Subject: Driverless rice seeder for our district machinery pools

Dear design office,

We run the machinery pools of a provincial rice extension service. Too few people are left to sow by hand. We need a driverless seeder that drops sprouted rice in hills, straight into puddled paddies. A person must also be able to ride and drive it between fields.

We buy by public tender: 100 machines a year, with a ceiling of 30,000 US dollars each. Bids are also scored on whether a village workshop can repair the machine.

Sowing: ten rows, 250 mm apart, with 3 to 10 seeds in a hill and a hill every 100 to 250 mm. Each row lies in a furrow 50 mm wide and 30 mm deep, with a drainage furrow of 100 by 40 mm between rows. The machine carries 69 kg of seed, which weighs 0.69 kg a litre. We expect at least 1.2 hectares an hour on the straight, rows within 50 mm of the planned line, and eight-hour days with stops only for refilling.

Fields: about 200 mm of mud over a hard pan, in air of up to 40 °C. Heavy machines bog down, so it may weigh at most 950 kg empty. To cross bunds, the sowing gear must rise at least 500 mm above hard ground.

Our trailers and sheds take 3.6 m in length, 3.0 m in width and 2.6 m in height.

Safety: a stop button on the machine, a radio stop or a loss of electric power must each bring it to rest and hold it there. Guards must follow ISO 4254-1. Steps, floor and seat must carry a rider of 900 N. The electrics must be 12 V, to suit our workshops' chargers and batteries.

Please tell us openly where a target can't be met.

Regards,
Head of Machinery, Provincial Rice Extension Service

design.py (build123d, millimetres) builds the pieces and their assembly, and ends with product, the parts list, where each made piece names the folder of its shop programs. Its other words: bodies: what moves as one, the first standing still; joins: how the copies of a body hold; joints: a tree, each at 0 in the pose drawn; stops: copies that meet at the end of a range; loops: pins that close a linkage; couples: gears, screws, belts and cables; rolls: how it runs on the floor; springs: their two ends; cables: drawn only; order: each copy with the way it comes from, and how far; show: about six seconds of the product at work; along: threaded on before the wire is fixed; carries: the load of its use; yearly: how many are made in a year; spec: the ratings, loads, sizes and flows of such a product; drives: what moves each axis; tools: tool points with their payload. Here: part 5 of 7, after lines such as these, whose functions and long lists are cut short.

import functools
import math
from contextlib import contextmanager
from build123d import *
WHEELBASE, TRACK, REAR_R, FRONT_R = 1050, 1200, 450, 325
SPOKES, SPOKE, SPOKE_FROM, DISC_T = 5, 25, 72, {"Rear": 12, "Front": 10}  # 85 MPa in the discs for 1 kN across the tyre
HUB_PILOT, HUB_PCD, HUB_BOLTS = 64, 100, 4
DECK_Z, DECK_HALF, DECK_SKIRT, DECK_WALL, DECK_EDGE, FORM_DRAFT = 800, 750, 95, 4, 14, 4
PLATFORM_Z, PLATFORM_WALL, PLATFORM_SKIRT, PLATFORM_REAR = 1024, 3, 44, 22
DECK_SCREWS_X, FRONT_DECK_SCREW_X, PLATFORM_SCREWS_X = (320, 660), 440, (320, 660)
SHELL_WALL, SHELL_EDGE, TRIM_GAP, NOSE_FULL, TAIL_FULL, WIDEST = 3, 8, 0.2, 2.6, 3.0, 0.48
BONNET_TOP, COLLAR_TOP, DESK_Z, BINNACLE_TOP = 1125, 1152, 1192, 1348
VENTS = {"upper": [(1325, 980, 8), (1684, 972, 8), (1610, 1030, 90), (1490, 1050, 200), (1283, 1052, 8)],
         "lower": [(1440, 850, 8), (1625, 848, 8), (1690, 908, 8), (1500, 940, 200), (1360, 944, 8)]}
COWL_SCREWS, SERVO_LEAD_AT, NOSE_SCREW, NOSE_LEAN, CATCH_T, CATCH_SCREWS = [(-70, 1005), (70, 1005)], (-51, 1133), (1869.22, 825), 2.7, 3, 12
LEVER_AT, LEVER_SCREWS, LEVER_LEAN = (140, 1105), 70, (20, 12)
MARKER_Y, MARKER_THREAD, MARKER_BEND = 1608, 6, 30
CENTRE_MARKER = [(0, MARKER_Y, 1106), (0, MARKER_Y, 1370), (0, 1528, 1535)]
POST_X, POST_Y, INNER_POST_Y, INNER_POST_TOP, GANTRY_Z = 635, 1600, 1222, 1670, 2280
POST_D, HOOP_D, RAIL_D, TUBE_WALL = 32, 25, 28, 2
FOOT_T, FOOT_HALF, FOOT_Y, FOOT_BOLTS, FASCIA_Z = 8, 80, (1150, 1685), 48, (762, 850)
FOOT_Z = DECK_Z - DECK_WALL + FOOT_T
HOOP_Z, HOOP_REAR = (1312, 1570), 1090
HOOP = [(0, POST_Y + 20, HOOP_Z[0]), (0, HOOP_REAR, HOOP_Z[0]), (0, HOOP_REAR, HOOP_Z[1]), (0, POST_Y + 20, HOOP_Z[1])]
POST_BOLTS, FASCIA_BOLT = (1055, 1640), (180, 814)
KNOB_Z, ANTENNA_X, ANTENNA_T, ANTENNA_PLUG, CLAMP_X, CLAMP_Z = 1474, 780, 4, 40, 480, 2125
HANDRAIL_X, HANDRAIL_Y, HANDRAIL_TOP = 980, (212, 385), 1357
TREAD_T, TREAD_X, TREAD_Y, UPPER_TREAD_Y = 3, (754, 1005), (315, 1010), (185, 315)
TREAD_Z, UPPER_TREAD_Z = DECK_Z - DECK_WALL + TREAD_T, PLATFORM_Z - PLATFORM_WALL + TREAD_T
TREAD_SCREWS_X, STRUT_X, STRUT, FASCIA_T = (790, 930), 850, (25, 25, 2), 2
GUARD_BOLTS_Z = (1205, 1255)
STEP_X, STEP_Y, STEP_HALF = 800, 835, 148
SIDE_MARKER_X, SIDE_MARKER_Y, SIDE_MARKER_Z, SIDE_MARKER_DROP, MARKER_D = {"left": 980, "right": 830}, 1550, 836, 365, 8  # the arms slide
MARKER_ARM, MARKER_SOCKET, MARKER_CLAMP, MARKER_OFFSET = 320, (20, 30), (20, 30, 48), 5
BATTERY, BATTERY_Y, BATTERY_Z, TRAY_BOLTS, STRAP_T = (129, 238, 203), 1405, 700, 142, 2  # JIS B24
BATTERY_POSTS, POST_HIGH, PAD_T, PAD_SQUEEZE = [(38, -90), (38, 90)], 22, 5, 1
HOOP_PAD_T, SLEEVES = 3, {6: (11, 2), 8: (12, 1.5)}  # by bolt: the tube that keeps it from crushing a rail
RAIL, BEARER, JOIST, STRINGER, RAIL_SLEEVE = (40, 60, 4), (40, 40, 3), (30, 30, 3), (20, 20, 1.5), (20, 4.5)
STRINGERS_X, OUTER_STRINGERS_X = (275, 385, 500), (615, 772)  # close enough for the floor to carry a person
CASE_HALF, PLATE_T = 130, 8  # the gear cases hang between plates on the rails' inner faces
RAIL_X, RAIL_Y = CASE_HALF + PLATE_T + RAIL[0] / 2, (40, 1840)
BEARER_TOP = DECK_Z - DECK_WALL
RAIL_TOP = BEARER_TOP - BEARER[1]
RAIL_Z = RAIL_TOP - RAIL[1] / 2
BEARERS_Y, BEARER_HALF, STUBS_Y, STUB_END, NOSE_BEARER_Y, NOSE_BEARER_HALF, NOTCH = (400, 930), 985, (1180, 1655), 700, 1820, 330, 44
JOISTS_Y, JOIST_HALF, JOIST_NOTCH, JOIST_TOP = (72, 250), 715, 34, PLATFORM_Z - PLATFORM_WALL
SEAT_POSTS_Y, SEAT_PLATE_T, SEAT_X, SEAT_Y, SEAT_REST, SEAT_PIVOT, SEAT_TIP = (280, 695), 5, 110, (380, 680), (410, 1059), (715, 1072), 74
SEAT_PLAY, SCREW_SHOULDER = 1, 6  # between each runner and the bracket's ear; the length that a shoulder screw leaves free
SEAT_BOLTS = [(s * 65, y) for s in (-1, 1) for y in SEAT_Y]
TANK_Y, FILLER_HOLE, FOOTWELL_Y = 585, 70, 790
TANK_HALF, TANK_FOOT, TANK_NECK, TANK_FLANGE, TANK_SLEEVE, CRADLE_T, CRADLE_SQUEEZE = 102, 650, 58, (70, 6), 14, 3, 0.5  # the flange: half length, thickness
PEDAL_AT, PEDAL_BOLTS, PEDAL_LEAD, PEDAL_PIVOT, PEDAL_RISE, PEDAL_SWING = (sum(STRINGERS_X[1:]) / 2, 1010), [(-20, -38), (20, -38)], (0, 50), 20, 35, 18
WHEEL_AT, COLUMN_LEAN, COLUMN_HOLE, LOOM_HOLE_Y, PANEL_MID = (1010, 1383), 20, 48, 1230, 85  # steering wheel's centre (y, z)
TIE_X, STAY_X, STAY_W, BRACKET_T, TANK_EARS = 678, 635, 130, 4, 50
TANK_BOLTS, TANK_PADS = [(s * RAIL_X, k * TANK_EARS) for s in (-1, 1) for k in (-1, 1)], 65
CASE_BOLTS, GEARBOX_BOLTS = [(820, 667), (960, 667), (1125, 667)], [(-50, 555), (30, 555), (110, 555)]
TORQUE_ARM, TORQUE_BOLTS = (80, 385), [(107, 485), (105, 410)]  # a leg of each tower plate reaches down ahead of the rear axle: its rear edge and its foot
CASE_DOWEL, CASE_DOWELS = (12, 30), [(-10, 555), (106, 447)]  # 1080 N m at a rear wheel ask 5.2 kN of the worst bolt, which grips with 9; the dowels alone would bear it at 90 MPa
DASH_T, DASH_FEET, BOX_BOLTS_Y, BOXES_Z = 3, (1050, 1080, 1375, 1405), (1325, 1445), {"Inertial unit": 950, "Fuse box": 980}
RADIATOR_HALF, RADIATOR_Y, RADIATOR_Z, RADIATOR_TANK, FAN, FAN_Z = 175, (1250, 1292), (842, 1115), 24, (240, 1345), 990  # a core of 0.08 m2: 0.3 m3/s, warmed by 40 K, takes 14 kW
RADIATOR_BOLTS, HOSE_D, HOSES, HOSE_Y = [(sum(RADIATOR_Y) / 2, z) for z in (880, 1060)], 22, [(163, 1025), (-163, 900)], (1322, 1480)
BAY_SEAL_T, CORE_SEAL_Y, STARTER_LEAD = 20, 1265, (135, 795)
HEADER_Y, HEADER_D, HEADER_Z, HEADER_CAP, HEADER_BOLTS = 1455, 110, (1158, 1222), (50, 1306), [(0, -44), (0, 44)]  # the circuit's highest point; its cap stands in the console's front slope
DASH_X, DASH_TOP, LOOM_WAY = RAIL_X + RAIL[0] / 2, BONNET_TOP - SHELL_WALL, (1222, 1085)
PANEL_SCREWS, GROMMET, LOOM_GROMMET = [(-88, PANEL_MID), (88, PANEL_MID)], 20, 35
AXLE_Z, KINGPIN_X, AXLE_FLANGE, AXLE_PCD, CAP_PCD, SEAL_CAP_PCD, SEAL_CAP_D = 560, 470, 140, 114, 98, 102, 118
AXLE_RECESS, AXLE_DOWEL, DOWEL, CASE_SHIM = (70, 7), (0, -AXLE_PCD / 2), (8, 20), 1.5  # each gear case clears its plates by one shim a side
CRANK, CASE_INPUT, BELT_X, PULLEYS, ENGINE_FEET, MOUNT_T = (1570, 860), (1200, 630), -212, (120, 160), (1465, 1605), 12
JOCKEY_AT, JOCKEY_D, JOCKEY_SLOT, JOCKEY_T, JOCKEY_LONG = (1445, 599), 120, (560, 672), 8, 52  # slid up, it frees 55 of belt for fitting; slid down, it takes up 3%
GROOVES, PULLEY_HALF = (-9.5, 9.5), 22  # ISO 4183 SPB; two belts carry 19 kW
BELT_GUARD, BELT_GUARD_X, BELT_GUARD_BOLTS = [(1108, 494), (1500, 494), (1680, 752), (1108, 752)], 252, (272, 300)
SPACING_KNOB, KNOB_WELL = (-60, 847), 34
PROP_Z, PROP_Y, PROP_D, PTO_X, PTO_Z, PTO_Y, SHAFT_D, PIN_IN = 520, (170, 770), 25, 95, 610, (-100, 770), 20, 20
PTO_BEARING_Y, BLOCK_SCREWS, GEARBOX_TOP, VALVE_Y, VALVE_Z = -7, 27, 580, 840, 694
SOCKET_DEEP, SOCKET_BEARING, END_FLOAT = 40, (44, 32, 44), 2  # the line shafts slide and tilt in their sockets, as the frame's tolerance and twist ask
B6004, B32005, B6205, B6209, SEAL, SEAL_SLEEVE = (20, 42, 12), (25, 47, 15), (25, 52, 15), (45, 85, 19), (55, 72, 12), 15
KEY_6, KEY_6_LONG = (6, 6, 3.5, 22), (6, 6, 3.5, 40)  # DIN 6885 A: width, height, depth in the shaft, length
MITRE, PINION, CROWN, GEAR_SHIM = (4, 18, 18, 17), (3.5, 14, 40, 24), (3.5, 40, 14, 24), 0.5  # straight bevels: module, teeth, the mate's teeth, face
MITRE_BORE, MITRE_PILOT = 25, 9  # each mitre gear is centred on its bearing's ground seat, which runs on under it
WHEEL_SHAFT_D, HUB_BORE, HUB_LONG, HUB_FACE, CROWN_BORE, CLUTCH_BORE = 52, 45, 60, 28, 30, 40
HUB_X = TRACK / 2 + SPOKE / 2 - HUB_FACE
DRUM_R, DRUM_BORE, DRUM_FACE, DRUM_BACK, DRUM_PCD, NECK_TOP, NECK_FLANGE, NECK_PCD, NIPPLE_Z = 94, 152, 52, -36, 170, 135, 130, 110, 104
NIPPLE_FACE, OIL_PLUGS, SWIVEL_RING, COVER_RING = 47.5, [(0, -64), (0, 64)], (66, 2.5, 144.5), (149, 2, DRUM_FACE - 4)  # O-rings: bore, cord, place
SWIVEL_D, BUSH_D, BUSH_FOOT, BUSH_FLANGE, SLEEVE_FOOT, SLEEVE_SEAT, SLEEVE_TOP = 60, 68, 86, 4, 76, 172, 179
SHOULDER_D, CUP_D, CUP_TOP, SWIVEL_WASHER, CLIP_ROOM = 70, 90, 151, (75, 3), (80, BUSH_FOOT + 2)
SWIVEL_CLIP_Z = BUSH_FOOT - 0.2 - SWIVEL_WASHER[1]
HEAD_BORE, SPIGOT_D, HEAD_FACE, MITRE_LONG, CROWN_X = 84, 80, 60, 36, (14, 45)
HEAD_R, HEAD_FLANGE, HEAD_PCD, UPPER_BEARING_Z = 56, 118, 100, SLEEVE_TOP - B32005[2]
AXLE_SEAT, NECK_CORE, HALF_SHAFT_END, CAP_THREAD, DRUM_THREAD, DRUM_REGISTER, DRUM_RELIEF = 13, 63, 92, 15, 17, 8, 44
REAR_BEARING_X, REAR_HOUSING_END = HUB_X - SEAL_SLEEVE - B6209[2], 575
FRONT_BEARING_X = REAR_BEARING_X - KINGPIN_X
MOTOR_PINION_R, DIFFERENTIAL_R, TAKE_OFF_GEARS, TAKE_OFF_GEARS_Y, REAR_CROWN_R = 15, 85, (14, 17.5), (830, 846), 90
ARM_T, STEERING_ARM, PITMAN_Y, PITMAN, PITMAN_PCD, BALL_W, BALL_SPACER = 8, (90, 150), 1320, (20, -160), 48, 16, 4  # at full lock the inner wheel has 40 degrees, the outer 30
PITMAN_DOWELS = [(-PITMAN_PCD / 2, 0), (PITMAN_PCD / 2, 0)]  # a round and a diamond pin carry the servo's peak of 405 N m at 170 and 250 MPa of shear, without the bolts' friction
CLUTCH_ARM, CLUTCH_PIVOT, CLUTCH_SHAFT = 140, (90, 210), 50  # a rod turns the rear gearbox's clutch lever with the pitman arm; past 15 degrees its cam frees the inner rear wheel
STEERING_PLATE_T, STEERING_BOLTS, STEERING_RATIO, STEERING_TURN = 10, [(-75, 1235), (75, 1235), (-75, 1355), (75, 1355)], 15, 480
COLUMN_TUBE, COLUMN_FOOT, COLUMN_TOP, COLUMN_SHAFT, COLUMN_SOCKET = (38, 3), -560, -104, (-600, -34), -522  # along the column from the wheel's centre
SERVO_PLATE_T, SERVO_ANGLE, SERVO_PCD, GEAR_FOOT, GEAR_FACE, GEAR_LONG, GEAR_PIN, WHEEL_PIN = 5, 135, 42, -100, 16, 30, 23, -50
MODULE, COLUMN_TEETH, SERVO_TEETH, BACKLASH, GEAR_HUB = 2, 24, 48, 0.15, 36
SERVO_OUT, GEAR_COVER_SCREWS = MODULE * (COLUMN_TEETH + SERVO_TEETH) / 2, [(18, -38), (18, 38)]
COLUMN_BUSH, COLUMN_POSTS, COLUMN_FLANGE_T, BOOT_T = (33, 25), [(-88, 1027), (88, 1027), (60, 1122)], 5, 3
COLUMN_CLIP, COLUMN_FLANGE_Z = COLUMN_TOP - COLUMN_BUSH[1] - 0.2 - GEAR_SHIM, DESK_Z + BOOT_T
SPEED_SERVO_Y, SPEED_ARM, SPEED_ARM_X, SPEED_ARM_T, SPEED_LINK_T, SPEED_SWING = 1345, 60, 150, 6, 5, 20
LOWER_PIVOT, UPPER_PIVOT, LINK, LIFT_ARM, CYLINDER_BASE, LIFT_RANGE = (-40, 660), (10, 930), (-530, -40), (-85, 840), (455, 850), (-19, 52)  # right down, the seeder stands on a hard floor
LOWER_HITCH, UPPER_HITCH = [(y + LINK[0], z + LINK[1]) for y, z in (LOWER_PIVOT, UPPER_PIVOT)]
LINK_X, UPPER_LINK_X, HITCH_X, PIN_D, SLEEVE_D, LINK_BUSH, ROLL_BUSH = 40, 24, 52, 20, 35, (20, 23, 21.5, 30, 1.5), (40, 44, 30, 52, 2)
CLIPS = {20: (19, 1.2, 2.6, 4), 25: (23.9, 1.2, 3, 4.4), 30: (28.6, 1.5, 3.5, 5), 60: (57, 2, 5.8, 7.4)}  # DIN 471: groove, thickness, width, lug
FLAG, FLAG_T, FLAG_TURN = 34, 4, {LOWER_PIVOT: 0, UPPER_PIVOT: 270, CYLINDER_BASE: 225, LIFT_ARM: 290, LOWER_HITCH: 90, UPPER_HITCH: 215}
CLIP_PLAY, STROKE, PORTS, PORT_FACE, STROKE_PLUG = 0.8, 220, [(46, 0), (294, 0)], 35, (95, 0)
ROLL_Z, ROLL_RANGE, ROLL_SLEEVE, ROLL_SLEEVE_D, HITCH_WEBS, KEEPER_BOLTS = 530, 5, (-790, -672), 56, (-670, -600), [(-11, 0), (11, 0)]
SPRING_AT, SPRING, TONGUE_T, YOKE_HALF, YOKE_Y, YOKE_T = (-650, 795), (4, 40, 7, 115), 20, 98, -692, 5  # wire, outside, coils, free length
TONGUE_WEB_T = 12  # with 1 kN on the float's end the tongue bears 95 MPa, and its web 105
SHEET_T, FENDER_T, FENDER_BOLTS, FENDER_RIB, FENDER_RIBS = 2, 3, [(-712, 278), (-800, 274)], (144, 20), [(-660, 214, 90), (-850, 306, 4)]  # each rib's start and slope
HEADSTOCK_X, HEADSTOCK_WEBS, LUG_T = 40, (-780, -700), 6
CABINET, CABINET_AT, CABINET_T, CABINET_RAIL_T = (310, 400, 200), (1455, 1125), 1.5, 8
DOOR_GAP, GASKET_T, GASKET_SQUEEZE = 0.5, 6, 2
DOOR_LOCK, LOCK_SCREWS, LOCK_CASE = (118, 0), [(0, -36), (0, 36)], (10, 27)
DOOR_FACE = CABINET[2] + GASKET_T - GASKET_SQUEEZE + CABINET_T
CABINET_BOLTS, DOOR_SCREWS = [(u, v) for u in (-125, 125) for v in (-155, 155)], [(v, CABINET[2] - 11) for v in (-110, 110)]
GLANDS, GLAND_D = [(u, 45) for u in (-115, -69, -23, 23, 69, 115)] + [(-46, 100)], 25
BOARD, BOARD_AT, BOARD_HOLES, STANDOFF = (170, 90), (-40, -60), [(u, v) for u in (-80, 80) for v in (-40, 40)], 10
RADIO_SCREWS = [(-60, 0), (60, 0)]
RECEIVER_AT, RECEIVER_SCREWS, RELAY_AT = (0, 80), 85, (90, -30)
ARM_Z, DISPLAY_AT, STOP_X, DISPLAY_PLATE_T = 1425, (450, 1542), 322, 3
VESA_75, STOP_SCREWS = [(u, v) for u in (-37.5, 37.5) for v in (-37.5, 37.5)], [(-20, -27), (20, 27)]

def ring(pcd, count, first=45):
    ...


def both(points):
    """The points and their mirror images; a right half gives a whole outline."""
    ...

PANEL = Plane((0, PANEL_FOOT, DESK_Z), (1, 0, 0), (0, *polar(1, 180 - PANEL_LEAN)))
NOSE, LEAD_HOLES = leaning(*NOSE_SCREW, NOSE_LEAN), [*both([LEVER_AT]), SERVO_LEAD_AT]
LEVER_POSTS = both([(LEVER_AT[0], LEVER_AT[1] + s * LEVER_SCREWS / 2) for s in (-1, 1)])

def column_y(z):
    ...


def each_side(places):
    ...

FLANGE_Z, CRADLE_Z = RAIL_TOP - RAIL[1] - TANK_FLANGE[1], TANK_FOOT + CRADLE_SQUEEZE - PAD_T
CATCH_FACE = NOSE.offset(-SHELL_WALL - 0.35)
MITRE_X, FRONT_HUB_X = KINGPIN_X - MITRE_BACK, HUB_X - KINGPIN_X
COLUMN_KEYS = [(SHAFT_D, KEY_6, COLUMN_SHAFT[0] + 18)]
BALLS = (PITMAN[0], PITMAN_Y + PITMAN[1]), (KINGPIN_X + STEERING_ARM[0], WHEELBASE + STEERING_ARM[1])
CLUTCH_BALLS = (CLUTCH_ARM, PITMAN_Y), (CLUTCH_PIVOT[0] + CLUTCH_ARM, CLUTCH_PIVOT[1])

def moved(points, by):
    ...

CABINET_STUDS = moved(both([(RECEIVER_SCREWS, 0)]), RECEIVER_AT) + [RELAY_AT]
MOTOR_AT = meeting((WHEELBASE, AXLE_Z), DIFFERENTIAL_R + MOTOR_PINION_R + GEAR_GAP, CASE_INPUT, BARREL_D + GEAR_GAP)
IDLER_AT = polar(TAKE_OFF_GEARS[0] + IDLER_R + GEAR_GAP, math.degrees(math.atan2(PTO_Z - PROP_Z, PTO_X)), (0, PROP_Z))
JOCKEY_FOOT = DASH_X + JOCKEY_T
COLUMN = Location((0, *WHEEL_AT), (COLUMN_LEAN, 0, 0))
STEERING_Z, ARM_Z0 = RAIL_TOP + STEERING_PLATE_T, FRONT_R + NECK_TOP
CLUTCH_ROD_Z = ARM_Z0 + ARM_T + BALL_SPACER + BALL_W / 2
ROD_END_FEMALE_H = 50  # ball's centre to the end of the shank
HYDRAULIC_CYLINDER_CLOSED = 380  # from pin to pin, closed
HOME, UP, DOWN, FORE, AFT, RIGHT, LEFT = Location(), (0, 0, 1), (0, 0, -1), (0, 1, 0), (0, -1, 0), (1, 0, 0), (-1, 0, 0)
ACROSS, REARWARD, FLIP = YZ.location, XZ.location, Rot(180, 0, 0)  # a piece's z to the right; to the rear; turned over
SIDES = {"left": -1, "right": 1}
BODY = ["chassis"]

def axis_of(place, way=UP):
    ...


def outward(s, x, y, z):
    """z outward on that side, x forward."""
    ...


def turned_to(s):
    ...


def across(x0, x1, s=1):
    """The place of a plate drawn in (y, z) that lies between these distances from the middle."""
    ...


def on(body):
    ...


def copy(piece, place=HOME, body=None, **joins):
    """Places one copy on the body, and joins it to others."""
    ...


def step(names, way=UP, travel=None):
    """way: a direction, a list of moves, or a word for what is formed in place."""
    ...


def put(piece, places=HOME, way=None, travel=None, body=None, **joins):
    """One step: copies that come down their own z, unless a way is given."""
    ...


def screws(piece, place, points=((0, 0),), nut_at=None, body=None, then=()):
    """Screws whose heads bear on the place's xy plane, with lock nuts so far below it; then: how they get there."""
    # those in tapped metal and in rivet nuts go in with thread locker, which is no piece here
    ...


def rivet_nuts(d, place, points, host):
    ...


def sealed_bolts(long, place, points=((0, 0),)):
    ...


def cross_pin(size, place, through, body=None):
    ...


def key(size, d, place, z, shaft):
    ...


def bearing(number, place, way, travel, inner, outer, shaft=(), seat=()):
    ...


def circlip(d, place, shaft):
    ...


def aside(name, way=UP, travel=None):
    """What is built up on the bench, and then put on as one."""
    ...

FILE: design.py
def weld_chassis():
    inner, level, lengthwise = (CASE_HALF, CASE_HALF + PLATE_T), BEARER_TOP - BEARER[1] / 2, Rot(0, 0, 90)
    rear = put("Bearer", Pos(0, BEARERS_Y[0], level))
    rails = put("Frame rail", [Pos(s * RAIL_X, 0, RAIL_Z) for s in SIDES.values()], DOWN, weld=rear)
    front = put("Bearer", Pos(0, BEARERS_Y[1], level), weld=rails)
    nose = put("Nose bearer", Pos(0, NOSE_BEARER_Y, level), weld=rails)
    put("Steering plate", Pos(0, 0, RAIL_TOP), weld=rails)
    put("Speed servo plate", Pos(CASE_HALF, SPEED_SERVO_Y, CASE_INPUT[1]) * ACROSS, DOWN, 130, weld=rails[1])
    put("Jockey plate", across(DASH_X, JOCKEY_FOOT, -1), LEFT, weld=rails[0])
    towers, posts, stubs, stringers = [], [], {}, {}
    for s, rail in zip(SIDES.values(), rails):
        stubs[s] = put("Stub bearer", [Pos(0, y, level) * turned_to(s) for y in STUBS_Y], weld=rail)
        for name, outer, ends in (("Main", OUTER_STRINGERS_X, [rear, front]), ("Middle", (), [front, stubs[s][0]]), ("Front", (), stubs[s])):
            stringers[name, s] = put(f"{name} stringer", [Pos(s * x, 0, BEARER_TOP - STRINGER[1] / 2) * lengthwise for x in STRINGERS_X + outer], weld=ends)
        put("Joist tie", Pos(s * TIE_X, BEARERS_Y[1] + BEARER[0] / 2, BEARER_TOP - JOIST[1] / 2) * lengthwise, weld=front)  # under the deck's corner
        put("Rail sleeve", [Pos(s * RAIL_X, y, RAIL_TOP - RAIL[1]) for y in ENGINE_FEET], weld=rail)
        put("Case hanger", across(*inner, s), DOWN, 130, weld=rail)
        towers.append(put("Tower plate", across(*inner, s), UP, 400, weld=rail))
        posts += put("Seat post", [Pos(s * RAIL_X, y, 0) * Rot(0, -90, 0) for y in SEAT_POSTS_Y], UP, weld=rail)
        lug = put("Cylinder lug", across(LINK_X, LINK_X + PLATE_T, s), UP, weld=rear)
        put("Cylinder boss", outward(s, 0, *CYLINDER_BASE), travel=50, weld=lug)
    put("Footwell bearer", Pos(0, FOOTWELL_Y, level), weld=[*rails, *[stringers["Main", s][0] for s in SIDES.values()]])
    put("Pedal plate", Pos(*PEDAL_AT, BEARER_TOP - LUG_T), weld=stringers["Middle", 1][1:])
    joists = [put(name, Pos(0, y, JOIST_TOP - JOIST[1] / 2), weld=held) for name, y, held in zip(("Rear joist", "Front joist"), JOISTS_Y, (towers, posts[::2]))]
    for s in SIDES.values():
        ties = put("Joist tie", [Pos(s * x, JOISTS_Y[0] + JOIST[0] / 2, JOIST_TOP - JOIST[1] / 2) * lengthwise for x in (RAIL_X, TIE_X)], weld=joists)
        put("Main stringer", Pos((s * (RAIL_X + TIE_X) - sum(BEARERS_Y)) / 2, sum(JOISTS_Y) / 2, JOIST_TOP - STRINGER[1] / 2), weld=ties)
    put("Platform stay", [Pos(s * STAY_X, 0, 0) for s in SIDES.values()], UP, 260, weld=[joists[1], rear])
    seat = put("Seat plate", Pos(0, 0, JOIST_TOP - SEAT_PLATE_T), weld=posts)
    # the rivet nuts are set once the frame is coated
    rivet_nuts(8, Pos(0, 0, JOIST_TOP), SEAT_BOLTS, seat)
    rivet_nuts(6, Pos(0, 0, BEARER_TOP), both([(CATCH_SCREWS, NOSE_BEARER_Y)]), nose)
    for bearer, y in zip((rear, front), BEARERS_Y):
        rivet_nuts(6, Pos(0, 0, BEARER_TOP), both([(x, y) for x in DECK_SCREWS_X + TREAD_SCREWS_X]), bearer)
    for joist, y, places in zip(joists, JOISTS_Y, (PLATFORM_SCREWS_X, TREAD_SCREWS_X)):
        rivet_nuts(6, Pos(0, 0, JOIST_TOP), both([(x, y) for x in places]), joist)
    for s, rail in zip(SIDES.values(), rails):
        rivet_nuts(8, Pos(s * RAIL_X, TANK_Y, RAIL_TOP - RAIL[1]) * FLIP, [(0, y) for y in each_side([TANK_EARS])], rail)
        rivet_nuts(8, outward(s, DASH_X, 0, RAIL_Z), [(y, 0) for y in DASH_FEET], rail)
        for stub, y in zip(stubs[s], STUBS_Y):
            rivet_nuts(6, Pos(0, y, BEARER_TOP), [(s * FRONT_DECK_SCREW_X, 0)], stub)
            rivet_nuts(8, Pos(s * POST_X, y, BEARER_TOP), both([(FOOT_BOLTS, 0)]), stub)
    for stub, y in zip(stubs[-1], STUBS_Y):
        rivet_nuts(8, Pos(0, y, RAIL_TOP) * FLIP, [(-x, 0) for x in BELT_GUARD_BOLTS], stub)


def bolt_case(points, shims_from=UP):
    for s in SIDES.values():
        put("Case shim", [outward(s, CASE_HALF - CASE_SHIM, *at) for at in points], shims_from, 45)
        for at in points:
            screws("Lock bolt M12x30", outward(s, CASE_HALF + PLATE_T, *at))


def fit_drive_line():
    prop, take_off = [Plane((x, 0, z), RIGHT, FORE).location for x, z in ((0, PROP_Z), (PTO_X, PTO_Z))]
    with aside("transmission", DOWN, 320):
        step([copy("Transmission"), copy("Input shaft", outward(-1, 0, *CASE_INPUT), "transmission input"), copy("Swash shaft", Pos(0, *CASE_INPUT) * ACROSS, "swash lever"),
              *[copy("Side gear", outward(s, 0, WHEELBASE, AXLE_Z), f"{side} half shaft") for side, s in SIDES.items()],
              copy("Motor shaft", Pos(0, *MOTOR_AT) * ACROSS, "oil motor"), copy("Differential", Pos(0, WHEELBASE, AXLE_Z) * ACROSS, "differential"),
              copy("Idler gear", Pos(IDLER_AT[0], TAKE_OFF_GEARS_Y[1], IDLER_AT[1]) * REARWARD, "take-off idler"), copy("Spacing knob", Pos(*SPACING_KNOB), "spacing knob"),
              copy("Propeller socket", prop * Pos(0, 0, PROP_Y[1]) * FLIP, "propeller shaft"), copy("Take-off socket", take_off * Pos(0, 0, PTO_Y[1]) * FLIP, "take-off")])
        put("Lift valve", Pos(70, VALVE_Y, VALVE_Z))
        screws("Cap screw M6x50", Pos(70, VALVE_Y, VALVE_Z + 40), [(0, -30), (0, 30)])
    bolt_case(CASE_BOLTS)
    put("Propeller shaft", prop, AFT, body="propeller shaft")
    step([copy("Rear gearbox"), copy("Rear pinion", prop * Pos(0, 0, PROP_Y[0]), "propeller shaft"), copy("Rear crown wheel", Pos(0, 0, REAR_R) * ACROSS, "rear crown wheel"),
          *[copy("Side clutch", outward(s, 0, 0, REAR_R), f"{side} rear wheel") for side, s in SIDES.items()], copy("Clutch lever", Pos(*CLUTCH_PIVOT, ARM_Z0), "clutch lever")],
         [(0, -SOCKET_DEEP - 5, 0), (0, 0, -300)])
    bolt_case(GEARBOX_BOLTS)
    bolt_case(TORQUE_BOLTS, FORE)
    for k, s in enumerate(SIDES.values(), 1):  # the dowels go in before the bolts are tightened
        put("Case dowel", [outward(s, CASE_HALF + PLATE_T - CASE_DOWEL[1] / 2, *at) for at in CASE_DOWELS], travel=35, press=["Rear gearbox-1", f"Tower plate-{k}"])
    shaft = put("Take-off shaft", take_off, AFT, body="take-off")
    block = Pos(PTO_X, PTO_BEARING_Y, PTO_Z) * REARWARD
    with aside("take-off bearing", AFT, 130):
        bearing(6004, block, AFT, 20, "take-off", "chassis", seat=put("Bearing block", block))
    screws("Cap screw M6x70", Pos(PTO_X, PTO_BEARING_Y - 3, PTO_Z + 28), both([(BLOCK_SCREWS, 0)]))
    put(f"Circlip {SHAFT_D}", block * Pos(0, 0, B6004[2]), travel=90, body="take-off", snap=shaft)


def fit_tank():
    at = Pos(0, TANK_Y, 0)
    with aside("fuel tank", DOWN, 420):
        cradle = put("Tank cradle", at)
        put("Tank pad", [at * Pos(x, 0, CRADLE_Z) for x in each_side([TANK_PADS])], glue=cradle)
        put("Fuel tank", at)
        put("Tank sleeve", [at * Pos(*point, FLANGE_Z) for point in TANK_BOLTS], travel=15)
    screws("Bolt M8x25", at * Pos(0, 0, FLANGE_Z - CRADLE_T) * FLIP, TANK_BOLTS)


def fit_speed_control():
    servo, face = Pos(0, SPEED_SERVO_Y, CASE_INPUT[1]) * ACROSS, SPEED_ARM_X + SPEED_ARM_T
    step([copy("Speed servo", servo * Pos(0, 0, CASE_HALF)), copy("Speed servo shaft", servo, "speed servo")], LEFT, 40)
    screws("Cap screw M5x16", servo * Pos(0, 0, CASE_HALF + PLATE_T), ring(SERVO_PCD, 4))
    arms = {"swash lever": Pos(0, *CASE_INPUT) * ACROSS, "speed servo": servo}
    for body, place in arms.items():
        put("Speed arm", place * Pos(0, 0, SPEED_ARM_X), body=body)
        put("Large washer", place * Pos(0, 0, face), body=body)
        screws("Bolt M6x16", place * Pos(0, 0, face + 1.6), body=body)
    put("Speed link", Pos(face + (SCREW_SHOULDER - SPEED_LINK_T) / 2, 0, CASE_INPUT[1] - SPEED_ARM) * ACROSS, body="speed link")
    for body, place in arms.items():
        put("Shoulder screw", place * Pos(0, -SPEED_ARM, face + SCREW_SHOULDER), travel=15, body=body)

def fit_hub(axle):
    put("Seal sleeve", axle * Pos(0, 0, HUB_X - SEAL_SLEEVE))
    put("Wheel hub", axle * Pos(0, 0, HUB_X))
    put("Hub washer", axle * Pos(0, 0, HUB_X + HUB_LONG))
    screws("Lock bolt M12x30", axle * Pos(0, 0, HUB_X + HUB_LONG + PLATE_T))


def bolt_housing(name, place, axle, case):
    put("Dowel", Pos(0, *AXLE_DOWEL) * axle * Pos(0, 0, CASE_HALF), travel=20, press=case)
    put(name, place, axis_of(axle))
    for u, v in ring(AXLE_PCD, 4):
        screws("Cap screw M12x30", axle * Pos(u, v, CASE_HALF + AXLE_SEAT), then=[(0, math.copysign(30, u), 0), (0, 0, -250)])


def fit_rear_axle(side, s):
    axle, out, wheel = outward(s, 0, 0, REAR_R), (s, 0, 0), f"{side} rear wheel"
    bolt_housing("Rear axle housing", Pos(s * CASE_HALF, 0, REAR_R) * turned_to(s), axle, "Rear gearbox-1")
    on(wheel)
    with aside(f"{side} rear shaft", out, 520):
        shaft = put("Rear wheel shaft", axle)
        bearing(6209, axle * Pos(0, 0, REAR_BEARING_X), out, 100, wheel, "chassis", shaft)
    on("chassis")
    with aside(f"{side} seal cap", out):
        cap = put("Seal cap", axle * Pos(0, 0, REAR_HOUSING_END))
        put("Shaft seal", axle * Pos(0, 0, REAR_HOUSING_END + 8 - SEAL[2]), press=cap)
    screws("Bolt M6x20", axle * Pos(0, 0, REAR_HOUSING_END + 8), ring(SEAL_CAP_PCD, 4))
    on(wheel)
    fit_hub(axle)
    on("chassis")


def fit_mitre_gear(place, shaft):
    put("Gear shim 25x35", place, travel=45)
    put("Mitre gear", place, press=shaft)
    circlip(MITRE_BORE, place * Pos(0, 0, MITRE_LONG), shaft)


def fit_front_axle(side, s):  # the head is packed with grease, and its flat joints get liquid gasket; neither is drawn
    out, half, kingpin, knuckle, wheel = (s, 0, 0), *[f"{side} {n}" for n in ("half shaft", "kingpin shaft", "knuckle", "front wheel")]
    upper, lower, pivot = outward(s, 0, WHEELBASE, AXLE_Z), outward(s, KINGPIN_X, WHEELBASE, FRONT_R), Pos(s * KINGPIN_X, WHEELBASE, FRONT_R) * turned_to(s)
    bolt_housing("Front axle housing", pivot * Pos(0, 0, AXLE_Z - FRONT_R), upper, "Transmission-1")
    on(half)
    with aside(half, out, 460):
        shaft = put("Half shaft", upper)
        bearing(6205, upper * Pos(0, 0, MITRE_X - B6205[2]), out, 60, half, "chassis", shaft)
        fit_mitre_gear(upper * Pos(0, 0, MITRE_X), shaft)
    on(kingpin)
    with aside(kingpin, DOWN):
        shaft = put("Kingpin pinion", pivot)
        put("Gear shim 25x35", pivot * Pos(0, 0, SLEEVE_FOOT - GEAR_SHIM), travel=150)
        with aside(f"{side} kingpin sleeve", UP, 150):  # the lower cup is pressed in, and then its cone onto the shaft through the spacer, whose length sets the pair's end play
            sleeve = put("Kingpin sleeve", pivot, body="chassis")
            bearing(32005, pivot * Pos(0, 0, SLEEVE_FOOT + B32005[2]) * FLIP, DOWN, 20, kingpin, "chassis", shaft, sleeve)
            put("Bearing spacer", pivot * Pos(0, 0, SLEEVE_FOOT + B32005[2]), travel=100)
        bearing(32005, pivot * Pos(0, 0, UPPER_BEARING_Z), UP, 60, kingpin, "chassis", shaft)
        fit_mitre_gear(pivot * Pos(0, 0, SLEEVE_TOP), shaft)
        put("V-ring", pivot * Pos(0, 0, CUP_TOP), DOWN, 120, "chassis")
        put("O-ring {}x{}".format(*SWIVEL_RING), pivot * Pos(0, 0, SWIVEL_RING[2]), DOWN, 110, "chassis")
    on("chassis")
    screws("Cap screw M8x20", pivot * Pos(0, 0, SLEEVE_SEAT - 10) * FLIP, ring(HEAD_PCD, 4))
    put("Head cap", upper * Pos(0, 0, KINGPIN_X + HEAD_FACE))
    screws("Bolt M6x16", upper * Pos(0, 0, KINGPIN_X + HEAD_FACE + 3), ring(CAP_PCD, 4))
    on(knuckle)
    with aside(knuckle, DOWN, 110):
        put("Swivel bush", pivot, press=put("Knuckle", pivot))
        put("Steering arm", Pos(s * KINGPIN_X, WHEELBASE, ARM_Z0 + ARM_T * (s < 0)) * Rot(0, 90 - 90 * s, 0), UP)
        screws("Cap screw M8x20", pivot * Pos(0, 0, NECK_TOP + ARM_T), ring(NECK_PCD, 4))
    put("Grease nipple", outward(-s, NIPPLE_FACE - KINGPIN_X, WHEELBASE, FRONT_R + NIPPLE_Z), travel=15)
    keeper, through_drum = pivot * Pos(0, 0, SWIVEL_CLIP_Z), [(0, 0, -26), (3 * s, 0, -2), (0, 0, -20), (120 * s, 0, 0)]
    put("Swivel washer", keeper, through_drum, body="chassis")
    put(f"Circlip {SWIVEL_D}", keeper * Rot(0, 180, 0), through_drum, body="chassis", snap=sleeve)
    on(wheel)
    with aside(f"{side} front shaft", out, 120):
        shaft = put("Front wheel shaft", lower)
        put("Gear shim 30x42", lower * Pos(0, 0, CROWN_X[1]) * FLIP, travel=110)
        put("Crown wheel", lower, (-s, 0, 0), 110)
        circlip(CROWN_BORE, lower * Pos(0, 0, CROWN_X[0]) * FLIP, shaft)
        bearing(6205, lower * Pos(0, 0, DRUM_BACK - B6205[2]), (-s, 0, 0), 20, wheel, knuckle, shaft)
        on(knuckle)
        with aside(f"{side} knuckle cover", out, 140):  # the bearing is pressed in by its outer ring, and then, with the cover hanging free, onto the shaft by its inner ring
            cover = put("Knuckle cover", lower)
            bearing(6209, lower * Pos(0, 0, FRONT_BEARING_X), (-s, 0, 0), 60, wheel, knuckle, shaft, cover)
            put("Shaft seal", lower * Pos(0, 0, FRONT_BEARING_X + B6209[2] + 1.5), press=cover)
            put("O-ring {}x{}".format(*COVER_RING), lower * Pos(0, 0, COVER_RING[2]), (-s, 0, 0), 10)
    screws("Bolt M8x25", pivot * ACROSS * Pos(0, 0, DRUM_FACE + 10), ring(DRUM_PCD, 6, 0))
    sealed_bolts(12, lower * Pos(0, 0, DRUM_FACE + 10), OIL_PLUGS)
    on(wheel)
    fit_hub(outward(s, 0, WHEELBASE, FRONT_R))
    on("chassis")


def tie_rod_ends(s):
    return [Vector(s * x, y, ARM_Z0 - BALL_SPACER - BALL_W / 2) for x, y in BALLS]


def build_rod(piece, first, a, second, b, arms):
    """A rod with a ball end at a and at b, and spacers toward the arms above (1) or below (-1) it; gives the place of each ball by the body that carries it."""
    ends = {first: Plane(a, b - a, UP).location, second: Plane(b, a - b, UP).location}
    put(piece, ends[first] * ACROSS)
    for body, end in ends.items():
        put("Thin nut M12", end * ACROSS * Pos(0, 0, ROD_END_FEMALE_H), axis_of(end, LEFT), 30)
        eye = end * Plane((0, 0, 0), FORE, LEFT).location
        step([copy("Rod end", eye), copy("Rod end ball", eye, body)], axis_of(end, LEFT), 25)
        put("Ball spacer", end * Rot(90 - 90 * arms, 0, 0) * Pos(0, 0, BALL_W / 2), body=body)
    return ends


def fit_steering_gear():
    pitman = Pos(0, PITMAN_Y, ARM_Z0)
    step([copy("Steering gearbox"), copy("Steering input", COLUMN, "steering column"), copy("Pitman shaft", pitman, "pitman arm")], UP, 320)
    screws("Bolt M10x25", Pos(0, 0, STEERING_Z + 12), STEERING_BOLTS)
    put("Steering encoder", Pos(0, PITMAN_Y, STEERING_Z + 70))
    screws("Cap screw M4x12", Pos(0, PITMAN_Y, STEERING_Z + 74), both([(32, 0)]))
    on("pitman arm")
    dowel, _ = [put(pin, pitman * Pos(*at, DOWEL[1] / 2), DOWN, 25, press="Pitman shaft-1") for pin, at in zip(("Dowel", "Diamond pin"), PITMAN_DOWELS)]
    put("Pitman arm", pitman, DOWN, press=dowel)
    screws("Lock bolt M8x20", pitman * FLIP, ring(PITMAN_PCD, 4))
    for side, s in SIDES.items():
        on(f"{side} tie rod")
        a, b = tie_rod_ends(s)
        with aside(f"{side} tie rod", DOWN):
            ends = build_rod("Tie rod", "pitman arm", a, f"{side} knuckle", b, 1)
        for body, end in ends.items():
            screws("Bolt M12x45", end * Pos(0, 0, -BALL_W / 2) * FLIP, nut_at=BALL_W + BALL_SPACER + ARM_T, body=body)
    on("clutch rod")
    a, b = [Vector(*at, CLUTCH_ROD_Z) for at in CLUTCH_BALLS]
    with aside("clutch rod", [(0, 0, 2), (60, 0, 0), (0, 1200, 0)]):
        ends = build_rod("Clutch rod", "pitman arm", a, "clutch lever", b, -1)
    for body, end in ends.items():
        screws("Bolt M12x45", end * Pos(0, 0, -BALL_W / 2 - BALL_SPACER - ARM_T) * FLIP, nut_at=BALL_W + BALL_SPACER + ARM_T, body=body)
    on("chassis")


def fit_engine():
    feet, stack = both([(RAIL_X, y) for y in ENGINE_FEET]), 2 * MOUNT_T + 14
    put("Engine mount", [Pos(x, y, RAIL_TOP) for x, y in feet])
    step([copy("Engine", Pos(0, *CRANK)), copy("Crankshaft", outward(-1, 0, *CRANK), "crankshaft")], UP, 300)
    put("Engine mount", [Pos(x, y, RAIL_TOP + stack) * FLIP for x, y in feet], UP, 20)
    screws("Bolt M10x110", Pos(0, 0, RAIL_TOP + stack), feet, nut_at=stack + RAIL[1])
    for body, shaft, pulley, at in (("crankshaft", "Crankshaft-1", "Engine pulley", CRANK), ("transmission input", "Input shaft-1", "Input pulley", CASE_INPUT)):
        on(body)
        place = outward(-1, -BELT_X, *at)
        key(KEY_6_LONG, SHAFT_D, place, -1, shaft)
        put(pulley, place, travel=2 * PULLEY_HALF + 1)
        put("Pulley washer", place * Pos(0, 0, PULLEY_HALF), travel=10)
        screws("Lock bolt M8x20", place * Pos(0, 0, PULLEY_HALF + 4))
    on("chassis")
    jockey = outward(-1, -BELT_X, *JOCKEY_AT)
    step([copy("Jockey hub", jockey), copy("Jockey pulley", jockey, "jockey")], LEFT, 30)
    screws("Bolt M10x80", outward(-1, JOCKEY_FOOT + JOCKEY_LONG, *JOCKEY_AT), nut_at=JOCKEY_LONG + JOCKEY_T)
    put("Drive belt", [Pos(BELT_X + x, 0, 0) * ACROSS for x in GROOVES], "wound")  # they are laid over the rims with the jockey slid up, and then tensioned


def fit_belt_guard():
    put("Belt guard", across(BELT_GUARD_X, BELT_GUARD_X + SHEET_T, -1), [(0, 0, -2), (-112, 0, 0), (0, 150, 0), (0, 0, -300)])
    for y in STUBS_Y:
        screws("Lock bolt M8x20", Pos(0, y, RAIL_TOP - SHEET_T) * FLIP, [(-x, 0) for x in BELT_GUARD_BOLTS])


def toward(x, start, end):
    """z to the right, x from start to end, both given as (y, z)."""
    return Plane((x, *start), (0, end[0] - start[0], end[1] - start[1]), RIGHT).location


def fit_wheel(side, s, end, y, radius):
    on(f"{side} {end.lower()} wheel")
    middle = Plane((s * TRACK / 2, y, radius), UP, (s, 0, 0)).location
    with aside(BODY[0], (s, 0, 0)):
        disc = put(f"{end} disc", middle * Pos(0, 0, SPOKE / 2))
        spokes = put(f"{end} spoke", [middle * Rot(0, 0, 360 * k / SPOKES) for k in range(SPOKES)], (-s, 0, 0), weld=disc)
        put(f"{end} tyre", middle, "poured", overmould=put(f"{end} rim", middle, weld=spokes))
    screws("Lock bolt M12x25", middle * Pos(0, 0, SPOKE / 2 + DISC_T[end]), ring(HUB_PCD, HUB_BOLTS))
    on("chassis")


def fit_dash():
    put("Core seal", [Pos(0, CORE_SEAL_Y, 0) * turned_to(s) * Pos(0, BAY_SEAL_T / 2, 0) * REARWARD for s in SIDES.values()], UP, glue="Steering plate-1")
    with aside("dash frame", UP, 450):
        top = put("Dash plate", Pos(0, 0, DASH_TOP - DASH_T))
        sides = put("Dash side", [across(DASH_X, DASH_X + DASH_T, s) for s in SIDES.values()], DOWN, weld=top)
        put("Console post", [Pos(x, y, DASH_TOP) for x, y in LEVER_POSTS], weld=top)
        put("Column post", [Pos(x, y, DASH_TOP) for x, y in COLUMN_POSTS], weld=top)
        rivet_nuts(6, Pos(0, 0, DASH_TOP), COWL_SCREWS, top)
        put(f"Grommet {GROMMET}", [Pos(x, y, DASH_TOP) for x, y in [*LEAD_HOLES, (0, LOOM_HOLE_Y)]], travel=10, snap=top)
        put("Header tank", Pos(0, HEADER_Y, 0))
        screws("Bolt M6x16", Pos(0, HEADER_Y, DASH_TOP - DASH_T) * FLIP, HEADER_BOLTS)
        put("Radiator", HOME, DOWN, 420)
        for s in SIDES.values():
            for at in RADIATOR_BOLTS:
                put("Radiator washer", outward(s, RADIATOR_HALF, *at), AFT, 40)
                screws("Bolt M6x16", outward(s, DASH_X + DASH_T, *at))
    for s, side in zip(SIDES.values(), sides):
        screws("Bolt M8x20", outward(s, DASH_X + DASH_T, 0, RAIL_Z), [(y, 0) for y in DASH_FEET])
        put(f"Grommet {LOOM_GROMMET}", outward(s, DASH_X + DASH_T, *LOOM_WAY), travel=10, snap=side)
    rear, front = BOX_BOLTS_Y
    for (box, level), s in zip(BOXES_Z.items(), SIDES.values()):  # both lie open once the hood is off
        place = outward(s, DASH_X + DASH_T, (rear + front) / 2, level)
        put(box, place)
        screws("Bolt M6x16", place * Pos(0, 0, 3), both([((front - rear) / 2, 0)]), nut_at=3 + DASH_T)


def pin_joint(name, at, half, body):
    on(body)
    place = Pos(0, *at) * ACROSS * Rot(0, 0, FLAG_TURN[at])
    with aside(f"pin at {at}", LEFT, 2 * half + 15):
        pin = put(name, place)
        put("Pin flag", place * Pos(0, 0, -half - FLAG_T), LEFT, weld=pin)
    screws("Bolt M6x10", place * Pos(FLAG, 0, -half - FLAG_T) * FLIP)
    circlip(PIN_D, place * Pos(0, 0, half + CLIP_PLAY), pin)
    on("chassis")


def weld_link(piece, places, sleeves, webs=()):
    first = put(piece, places[0])
    tubes = [put(name, Pos(0, *at) * ACROSS, RIGHT, 200, weld=first) for name, at, _ in sleeves]
    strips = [put("Link web", place, RIGHT, 200, weld=[first, *tubes]) for place in webs]
    return first, put(piece, places[1], RIGHT, 120, weld=tubes + strips), tubes


def bush_link(tubes, sleeves):
    for tube, (_, at, half) in zip(tubes, sleeves):
        for s in SIDES.values():
            put("Link bush", outward(s, half - 2, *at), travel=25, press=tube)


CYLINDER = toward(0, CYLINDER_BASE, LIFT_ARM) * Rot(90, 0, 0)
BASE_PORT, ROD_PORT = [CYLINDER * Pos(*port, PORT_FACE) for port in PORTS]


def fit_lift():
    on("lower link")
    with aside("lower link", AFT, 200):
        sleeves = [("Long sleeve", LOWER_PIVOT, CASE_HALF), ("Short sleeve", LOWER_HITCH, HITCH_X)]
        middle = toward(0, LOWER_PIVOT, LOWER_HITCH) * Pos(math.hypot(*LINK) / 2, 0, 0) * Rot(-90, 0, 0)
        webs = [middle * Rot(0, turn_over, 0) * Pos(0, 0, SLEEVE_D / 2) for turn_over in (0, 180)]  # the lower one drains at the hitch, the upper one vents at the pivot
        *plates, tubes = weld_link("Lower link", [across(LINK_X, LINK_X + PLATE_T, s) for s in SIDES.values()], sleeves, webs)
        for s, link in zip(SIDES.values(), plates):
            put("Cylinder boss", outward(s, 0, *LIFT_ARM), weld=link)
        bush_link(tubes, sleeves)
    pin_joint("Long pin", LOWER_PIVOT, CASE_HALF + PLATE_T, "chassis")
    with aside("cylinder", [(0, 0, 60), (0, -600, 0)]):
        step([copy("Cylinder barrel", CYLINDER, "cylinder"), copy("Cylinder rod", CYLINDER * Pos(math.dist(CYLINDER_BASE, LIFT_ARM) - HYDRAULIC_CYLINDER_CLOSED, 0, 0), "cylinder rod")])
        put("Breather", BASE_PORT, body="cylinder")
    pin_joint("Cylinder pin", CYLINDER_BASE, LINK_X + PLATE_T, "chassis")
    pin_joint("Cylinder pin", LIFT_ARM, LINK_X + PLATE_T, "lower link")
    put("Lowering valve", ROD_PORT, travel=25, body="cylinder")
    on("upper link")
    with aside("upper link", AFT, 100):
        sleeves = [("Long sleeve", UPPER_PIVOT, CASE_HALF), ("Short sleeve", UPPER_HITCH, HITCH_X)]
        bush_link(weld_link("Upper link", [toward(x, UPPER_PIVOT, UPPER_HITCH) for x in (-UPPER_LINK_X - LUG_T, UPPER_LINK_X)], sleeves)[-1], sleeves)
    pin_joint("Long pin", UPPER_PIVOT, CASE_HALF + PLATE_T, "chassis")
    on("hitch")
    with aside("hitch", AFT, 150):
        first = put("Hitch side", across(HITCH_X, HITCH_X + PLATE_T, -1))
        webs = put("Hitch web", [Pos(0, y + PLATE_T, ROLL_Z) * REARWARD for y in HITCH_WEBS], RIGHT, weld=first)
        top = put("Tongue web", Pos(0, HITCH_WEBS[1] + TONGUE_WEB_T, SPRING_AT[1]) * REARWARD, RIGHT, weld=first)
        put("Hitch side", across(HITCH_X, HITCH_X + PLATE_T), weld=[*webs, top])
        put("Roll pin", Pos(0, 0, ROLL_Z) * REARWARD, travel=100, weld=webs)
        tongue = put("Spring tongue", Pos(-TONGUE_T / 2, *SPRING_AT) * ACROSS, AFT, weld=top)
        for s in SIDES.values():
            put("Spring peg", outward(s, TONGUE_T / 2, *SPRING_AT), weld=tongue)
    for at in (LOWER_HITCH, UPPER_HITCH):
        pin_joint("Short pin", at, HITCH_X + PLATE_T, "hitch")


def cover_screws(place, points=((0, 0),)):
    put("Large washer", [place * Pos(*point) for point in points], travel=10)
    screws("Button screw M6x20", place * Pos(0, 0, 1.6), points)


def fit_covers():
    put("Main deck", HOME, [(0, 0, 280), (0, -60, 0), (0, 0, 200)])
    cover_screws(Pos(0, 0, DECK_Z), both([(x, y) for x in DECK_SCREWS_X for y in BEARERS_Y]))
    pedal = Pos(*PEDAL_AT, DECK_Z)
    step([copy("Pedal base", pedal), copy("Brake pedal", pedal * Pos(0, 0, PEDAL_PIVOT) * Rot(PEDAL_RISE, 0, 0), "brake pedal")])
    screws("Bolt M6x16", pedal * Pos(0, 0, 5), PEDAL_BOLTS)
    put("Front deck", travel=500)
    cover_screws(Pos(0, 0, DECK_Z), both([(FRONT_DECK_SCREW_X, y) for y in STUBS_Y]))
    put("Platform", travel=260)
    cover_screws(Pos(0, JOISTS_Y[0], PLATFORM_Z), both([(x, 0) for x in PLATFORM_SCREWS_X]))
    put("Neck grommet", Pos(0, TANK_Y, PLATFORM_Z), travel=45, snap="Seat plate-1")
    put("Seat spacer", [Pos(x, y, JOIST_TOP) for x, y in SEAT_BOLTS])
    put("Seat bracket")
    screws("Bolt M8x25", Pos(0, 0, PLATFORM_Z + BRACKET_T), SEAT_BOLTS)
    put("Seat", body="seat")
    for s in SIDES.values():
        put("Shoulder screw", [outward(s, SEAT_X + SCREW_SHOULDER, *at) for at in (SEAT_PIVOT, SEAT_REST)], travel=15, body="seat")
    for k, s in enumerate(SIDES.values(), 1):
        put("Bay seal", Pos(0, STUBS_Y[0], 0) * turned_to(s) * Pos(0, BAY_SEAL_T / 2, 0) * REARWARD, (s, 0, 0), glue=f"Dash side-{k}")
    put("Cowl", travel=420)
    cover_screws(Pos(0, 0, BONNET_TOP), COWL_SCREWS)
    with aside("console"):
        console = put("Console")
        put("Visor", glue=console)
        put("Column boot", Pos(0, column_y(DESK_Z + BOOT_T / 2), DESK_Z), glue=console)
        put("Instrument panel", PANEL.location * Pos(0, PANEL_MID, 0), travel=20)
        screws("Button screw M4x16", PANEL.offset(5).location, PANEL_SCREWS, nut_at=5 + SHELL_WALL + 0.05)
        put("Bonnet top", HOME, DOWN, glue=console)
    for (side, s), lean in zip(SIDES.items(), LEVER_LEAN):
        base = Pos(s * LEVER_AT[0], LEVER_AT[1], DESK_Z)
        step([copy("Lever base", base), copy("Lever", base * Pos(0, 0, 16) * Rot(lean, 0, 0), f"{side} lever")])
    screws("Button screw M6x20", Pos(0, 0, DESK_Z + 5), LEVER_POSTS)


def fit_hood():
    rod = put("Centre marker")
    put(f"Lock nut M{MARKER_THREAD}", Pos(0, MARKER_Y, DASH_TOP - DASH_T) * FLIP, travel=15)
    put("Marker tip", Plane(CENTRE_MARKER[-1], RIGHT, Vector(CENTRE_MARKER[-1]) - Vector(CENTRE_MARKER[-2])).location, travel=100, glue=rod)
    rivet_nuts(6, CATCH_FACE.location, [(0, 0)], put("Hood catch"))
    screws("Bolt M6x20", Pos(0, NOSE_BEARER_Y, DECK_Z + CATCH_T), both([(CATCH_SCREWS, 0)]))
    with aside("hood", FORE, 720):
        hood = put("Hood")
        for side, s in SIDES.items():
            for vent in VENTS:
                put(f"{vent.capitalize()} grille {side}", HOME, (s, 0, 0), glue=hood)
    cover_screws(NOSE.location)


SERVO = COLUMN * Rot(0, 0, SERVO_ANGLE)


def fit_column():
    along, servo = axis_of(COLUMN), SERVO * Pos(SERVO_OUT, 0, 0)
    with aside("column", along, 480):
        tube = put("Column tube", COLUMN)
        put("Servo plate", SERVO * Pos(0, 0, COLUMN_TOP - SERVO_PLATE_T), weld=tube)
        put("Column flange", Pos(0, 0, COLUMN_FLANGE_Z), axis_of(COLUMN, DOWN), 400, weld=tube)
        on("steering column")
        with aside("column shaft", along, 520):
            shaft = put("Column shaft", COLUMN)
            put(f"Circlip {SHAFT_D}", COLUMN * Pos(0, 0, COLUMN_CLIP - CLIPS[SHAFT_D][1]), travel=110, snap=shaft)
            put("Gear shim 20x28", COLUMN * Pos(0, 0, COLUMN_CLIP), travel=110)
            put("Column bush", COLUMN * Pos(0, 0, COLUMN_TOP), travel=110, body="chassis", press=tube)
            key(KEY_6, SHAFT_D, COLUMN, COLUMN_KEYS[0][2], shaft)
        on("chassis")
        geared = servo * Rot(0, 0, 90 + 180 / SERVO_TEETH)
        step([copy("Steering servo", servo * Pos(0, 0, COLUMN_TOP - SERVO_PLATE_T)), copy("Steering servo shaft", geared, "steering servo")], axis_of(COLUMN, DOWN), 50)
        screws("Button screw M5x12", servo * Pos(0, 0, COLUMN_TOP), ring(SERVO_PCD, 4))
        on("steering servo")
        put("Servo gear", geared * Pos(0, 0, GEAR_FOOT))
        cross_pin("6x36", geared * Pos(0, 0, GEAR_FOOT + GEAR_PIN) * ACROSS, "Steering servo shaft-1")
        on("steering column")
        put("Column gear", COLUMN * Pos(0, 0, GEAR_FOOT))
        cross_pin("6x36", COLUMN * Pos(0, 0, GEAR_FOOT + GEAR_PIN) * ACROSS, shaft)
        on("chassis")
        put("Gear cover", SERVO * Pos(0, 0, COLUMN_TOP))
        screws("Tapping screw 4.2x16", SERVO * Pos(0, 0, COLUMN_TOP - SERVO_PLATE_T) * FLIP, GEAR_COVER_SCREWS)
    screws("Cap screw M6x20", Pos(0, 0, COLUMN_FLANGE_Z + COLUMN_FLANGE_T), COLUMN_POSTS)
    put("Steering wheel", COLUMN, body="steering column")
    cross_pin("6x40", COLUMN * Pos(0, 0, WHEEL_PIN) * ACROSS, shaft, "steering column")


def fit_side_step(side, s):
    with aside(f"{side} step", (s, 0, 0), 260):
        lower = put("Side tread", Pos(0, sum(TREAD_Y) / 2, TREAD_Z) * turned_to(s))
        put("Hanging step", Pos(s * STEP_X, STEP_Y, 0) * turned_to(s), DOWN, weld=lower)
        strut = put("Tread strut", Pos(s * STRUT_X, UPPER_TREAD_Y[1] + 12.5, 0) * Rot(0, -90, 0), UP, weld=lower)
        upper = put("Upper tread", Pos(0, sum(UPPER_TREAD_Y) / 2, UPPER_TREAD_Z) * turned_to(s), weld=strut)
        rail = put("Handrail", Pos(s * HANDRAIL_X, 0, 0), weld=[lower, upper])
        put("Handrail sleeve", [Pos(s * HANDRAIL_X, HANDRAIL_Y[0], z) * REARWARD for z in GUARD_BOLTS_Z], travel=35, weld=rail)
    screws("Button screw M6x16", Pos(0, 0, TREAD_Z), [(s * x, y) for x in TREAD_SCREWS_X for y in BEARERS_Y])
    screws("Button screw M6x16", Pos(0, JOISTS_Y[1], UPPER_TREAD_Z), [(s * x, 0) for x in TREAD_SCREWS_X])


CABINET_BACK = Pos(POST_X + POST_D / 2 + CABINET_RAIL_T, *CABINET_AT) * ACROSS
RADIO = outward(-1, -POST_X - POST_D / 2, CABINET_AT[0], CABINET_AT[1] + CABINET_BOLTS[0][1])
DISPLAY_FACE = Pos(0, INNER_POST_Y - POST_D / 2 - 25, 0) * REARWARD


def antenna_seats(s):
    """x along the gantry's tube, z toward the antenna's bracket."""
    return Pos(s * CLAMP_X, POST_Y, GANTRY_Z), Plane((s * POST_X, POST_Y, CLAMP_Z), UP, (s, 0, 0)).location

def fit_gantry():
    top, outside, pad_x, plugged = GANTRY_Z + POST_D / 2, POST_X + POST_D / 2, POST_X - POST_D / 2 - HOOP_PAD_T, []
    bolted = [(INNER_POST_Y, POST_BOLTS[0]), *[(POST_Y, z) for z in POST_BOLTS]]
    with aside("gantry", UP, 200):
        gantry = put("Gantry", Pos(0, POST_Y, 0))
        for s in SIDES.values():
            foot = put("Gantry foot", Pos(s * POST_X, 0, BEARER_TOP), DOWN, weld=gantry)
            post = put("Inner post", Pos(s * POST_X, INNER_POST_Y, 0), weld=foot)
            fascia = put("Foot fascia", Pos(s * (POST_X + FOOT_HALF), sum(FOOT_Y) / 2, 0) * turned_to(s), (s, 0, 0), weld=foot)
            put("Marker socket", outward(s, POST_X + FOOT_HALF, SIDE_MARKER_Y, SIDE_MARKER_Z), UP, weld=fascia)
            put("Knob sleeve", outward(s, POST_X, INNER_POST_Y, KNOB_Z), weld=post)
            for tube in antenna_seats(s):
                put("Gantry sleeve", tube, weld=gantry)
            for y, z in bolted:
                put("Gantry sleeve", outward(s, POST_X, y, z), weld=gantry if y == POST_Y else post)
            pads = [put("Hoop pad", outward(s, pad_x, y, z), (-s, 0, 0), weld=tube) for y, tube in ((POST_Y, gantry), (INNER_POST_Y, post)) for z in HOOP_Z]
            inboard = Pos(s * (pad_x - HOOP_D / 2), 0, 0)
            hoop = put("Hoop rail", inboard, (-s, 0, 0), weld=pads)
            plugged += [(HOOP_D, [inboard * Pos(end) * REARWARD * FLIP for end in HOOP[::3]], hoop), (POST_D, Pos(s * POST_X, INNER_POST_Y, INNER_POST_TOP), post)]
        put("Cabinet rail", [Pos(outside, 0, CABINET_AT[1] + v) * ACROSS for _, v in CABINET_BOLTS[:2]], weld=[gantry, post])
        arm = put("Display arm", Pos(0, INNER_POST_Y - POST_D / 2 - 12.5, ARM_Z), AFT, 40, weld=post)
        put("Display plate", DISPLAY_FACE, weld=arm)
    screws("Bolt M8x25", Pos(0, 0, FOOT_Z), both([(POST_X + x, y) for x in each_side([FOOT_BOLTS]) for y in STUBS_Y]), then=[(0, 0, 60)])
    for d, ends, tube in plugged:
        put(f"Tube plug {d}", ends, travel=20, press=tube)  # its ribs stand 1 proud as sold, and are drawn as they lie in the tube
    for side, s in SIDES.items():
        put("Star knob", outward(s, outside, INNER_POST_Y, KNOB_Z))
        put("Lock nut M8", outward(-s, POST_D - outside, INNER_POST_Y, KNOB_Z), travel=20)
        for at in bolted:
            screws("Bolt M6x45", outward(s, outside, *at), nut_at=POST_D)
        screws("Bolt M6x12", outward(s, POST_X + FOOT_HALF + FASCIA_T, sum(FOOT_Y) / 2, FASCIA_BOLT[1]), both([(FASCIA_BOLT[0], 0)]), nut_at=FASCIA_T)
        with aside(f"{side} antenna"):
            bracket = put("Antenna plate", Pos(0, POST_Y, top) * turned_to(s))
            put("Antenna leg", Pos(0, POST_Y, 0) * across(outside, outside + ANTENNA_T, s), DOWN, weld=bracket)
            put("Antenna", Pos(s * ANTENNA_X, POST_Y, top + ANTENNA_T))
            put("Antenna bolt", Pos(s * ANTENNA_X, POST_Y, top) * FLIP)
        for tube in antenna_seats(s):
            put("Tube saddle", tube * FLIP, travel=30)
            screws("Bolt M6x50", tube * Pos(0, 0, POST_D / 2 + ANTENNA_T), nut_at=ANTENNA_T + POST_D + 5)
        arm, clamp = outward(s, 0, SIDE_MARKER_Y, SIDE_MARKER_Z), Pos(s * SIDE_MARKER_X[side], SIDE_MARKER_Y - MARKER_OFFSET, SIDE_MARKER_Z)
        with aside(f"{side} marker", (s, 0, 0), 220):
            put("Marker arm", arm * Pos(0, 0, SIDE_MARKER_X[side] + 15 - MARKER_ARM))
            put("Marker clamp", clamp, (s, 0, 0))
            put("Marker rod", clamp * Pos(0, -MARKER_OFFSET, -SIDE_MARKER_DROP), DOWN)
            for face in (REARWARD * FLIP, Pos(0, 0, MARKER_CLAMP[2] / 4) * REARWARD):
                put("Set screw M5x6", clamp * face * Pos(0, 0, MARKER_CLAMP[1] / 2), travel=10)
        put("Set screw M5x6", arm * Pos(MARKER_SOCKET[0] / 2, 0, POST_X + FOOT_HALF - MARKER_SOCKET[1] / 2) * ACROSS, travel=10)


def fit_battery():
    place = Pos(-POST_X, BATTERY_Y, 0)
    lid = place * Pos(0, 0, BATTERY_Z + BATTERY[2])
    put("Battery tray", place * Pos(0, 0, FOOT_Z), travel=170)
    battery = put("Battery", place * Pos(0, 0, BATTERY_Z), travel=170)
    with aside("battery strap", UP, 130):
        put("Battery pad", lid * Pos(0, 0, -PAD_SQUEEZE), DOWN, glue=put("Battery strap", place * Pos(0, 0, FOOT_Z + STRAP_T)))
    screws("Bolt M8x12", place * Pos(0, 0, FOOT_Z + 2 * STRAP_T), [(0, y) for y in each_side([TRAY_BOLTS])])
    for name, post in zip(("Fused clamp", "Earth clamp"), BATTERY_POSTS):
        put(name, lid * Pos(*post), travel=30, clamp=battery)


def fit_driving_kit():
    back, door = CABINET_BACK * Pos(0, 0, CABINET_T), CABINET_BACK * Pos(0, 0, DOOR_FACE) * FLIP
    walls = [CABINET_BACK * turned_to(s) * Pos(CABINET[0] / 2, 0, 0) * ACROSS for s in (-1, 1)]
    with aside("cabinet", RIGHT):
        box = put("Cabinet", CABINET_BACK)
        put("Standoff", [CABINET_BACK * Pos(*p) for p in moved(BOARD_HOLES, BOARD_AT)], LEFT, press=box)
        put("Clinch stud M4x12", [CABINET_BACK * Pos(*p) for p in CABINET_STUDS], LEFT, press=box)
        for wall in walls:
            put("Closed rivet nut", [wall * Pos(*p) for p in DOOR_SCREWS], travel=20, crimp=box)
        put("Control board", CABINET_BACK * Pos(*BOARD_AT, STANDOFF), travel=180)
        screws("Button screw M3x6", CABINET_BACK * Pos(*BOARD_AT, STANDOFF + 1.6), BOARD_HOLES)
        put("Receiver", back * Pos(*RECEIVER_AT), travel=180)
        put("Stop relay", back * Pos(*RELAY_AT), travel=180)
        put("Lock nut M4", [back * Pos(*p, 3) for p in CABINET_STUDS], travel=12)
        floor = CABINET_BACK * Pos(0, -CABINET[1] / 2, 0) * REARWARD
        put("Cable gland", [floor * Pos(*p) for p in GLANDS])
        put("Gland nut", [floor * Pos(*p, -CABINET_T) * FLIP for p in GLANDS], travel=12)
    sealed_bolts(12, back, CABINET_BOLTS)
    put("Radio stop", RADIO, travel=30)
    screws("Bolt M6x10", RADIO * Pos(0, 0, 3), RADIO_SCREWS)
    with aside("door", RIGHT):
        put("Door gasket", door * Pos(0, 0, CABINET_T), glue=put("Cabinet door", door))
        put("Door lock", door * Pos(*DOOR_LOCK) * FLIP, travel=20)
        screws("Button screw M4x6", door * Pos(*DOOR_LOCK, CABINET_T), LOCK_SCREWS)
    for wall in walls:
        screws("Button screw M4x12", wall * Pos(0, 0, DOOR_GAP + CABINET_T), DOOR_SCREWS)
    display, stop = DISPLAY_FACE * Pos(*DISPLAY_AT), DISPLAY_FACE * Pos(STOP_X, ARM_Z)
    step([copy("Display", display * Pos(0, 0, DISPLAY_PLATE_T)), copy("Display glass", display * Pos(0, 0, DISPLAY_PLATE_T + 32))], AFT, 30)
    screws("Cap screw M4x12", display * FLIP, VESA_75)
    step([copy(name, stop * Pos(0, 0, DISPLAY_PLATE_T)) for name in ("Stop box", "Stop button")], AFT, 30)
    screws("Cap screw M4x12", stop * FLIP, [(u, -v) for u, v in STOP_SCREWS])
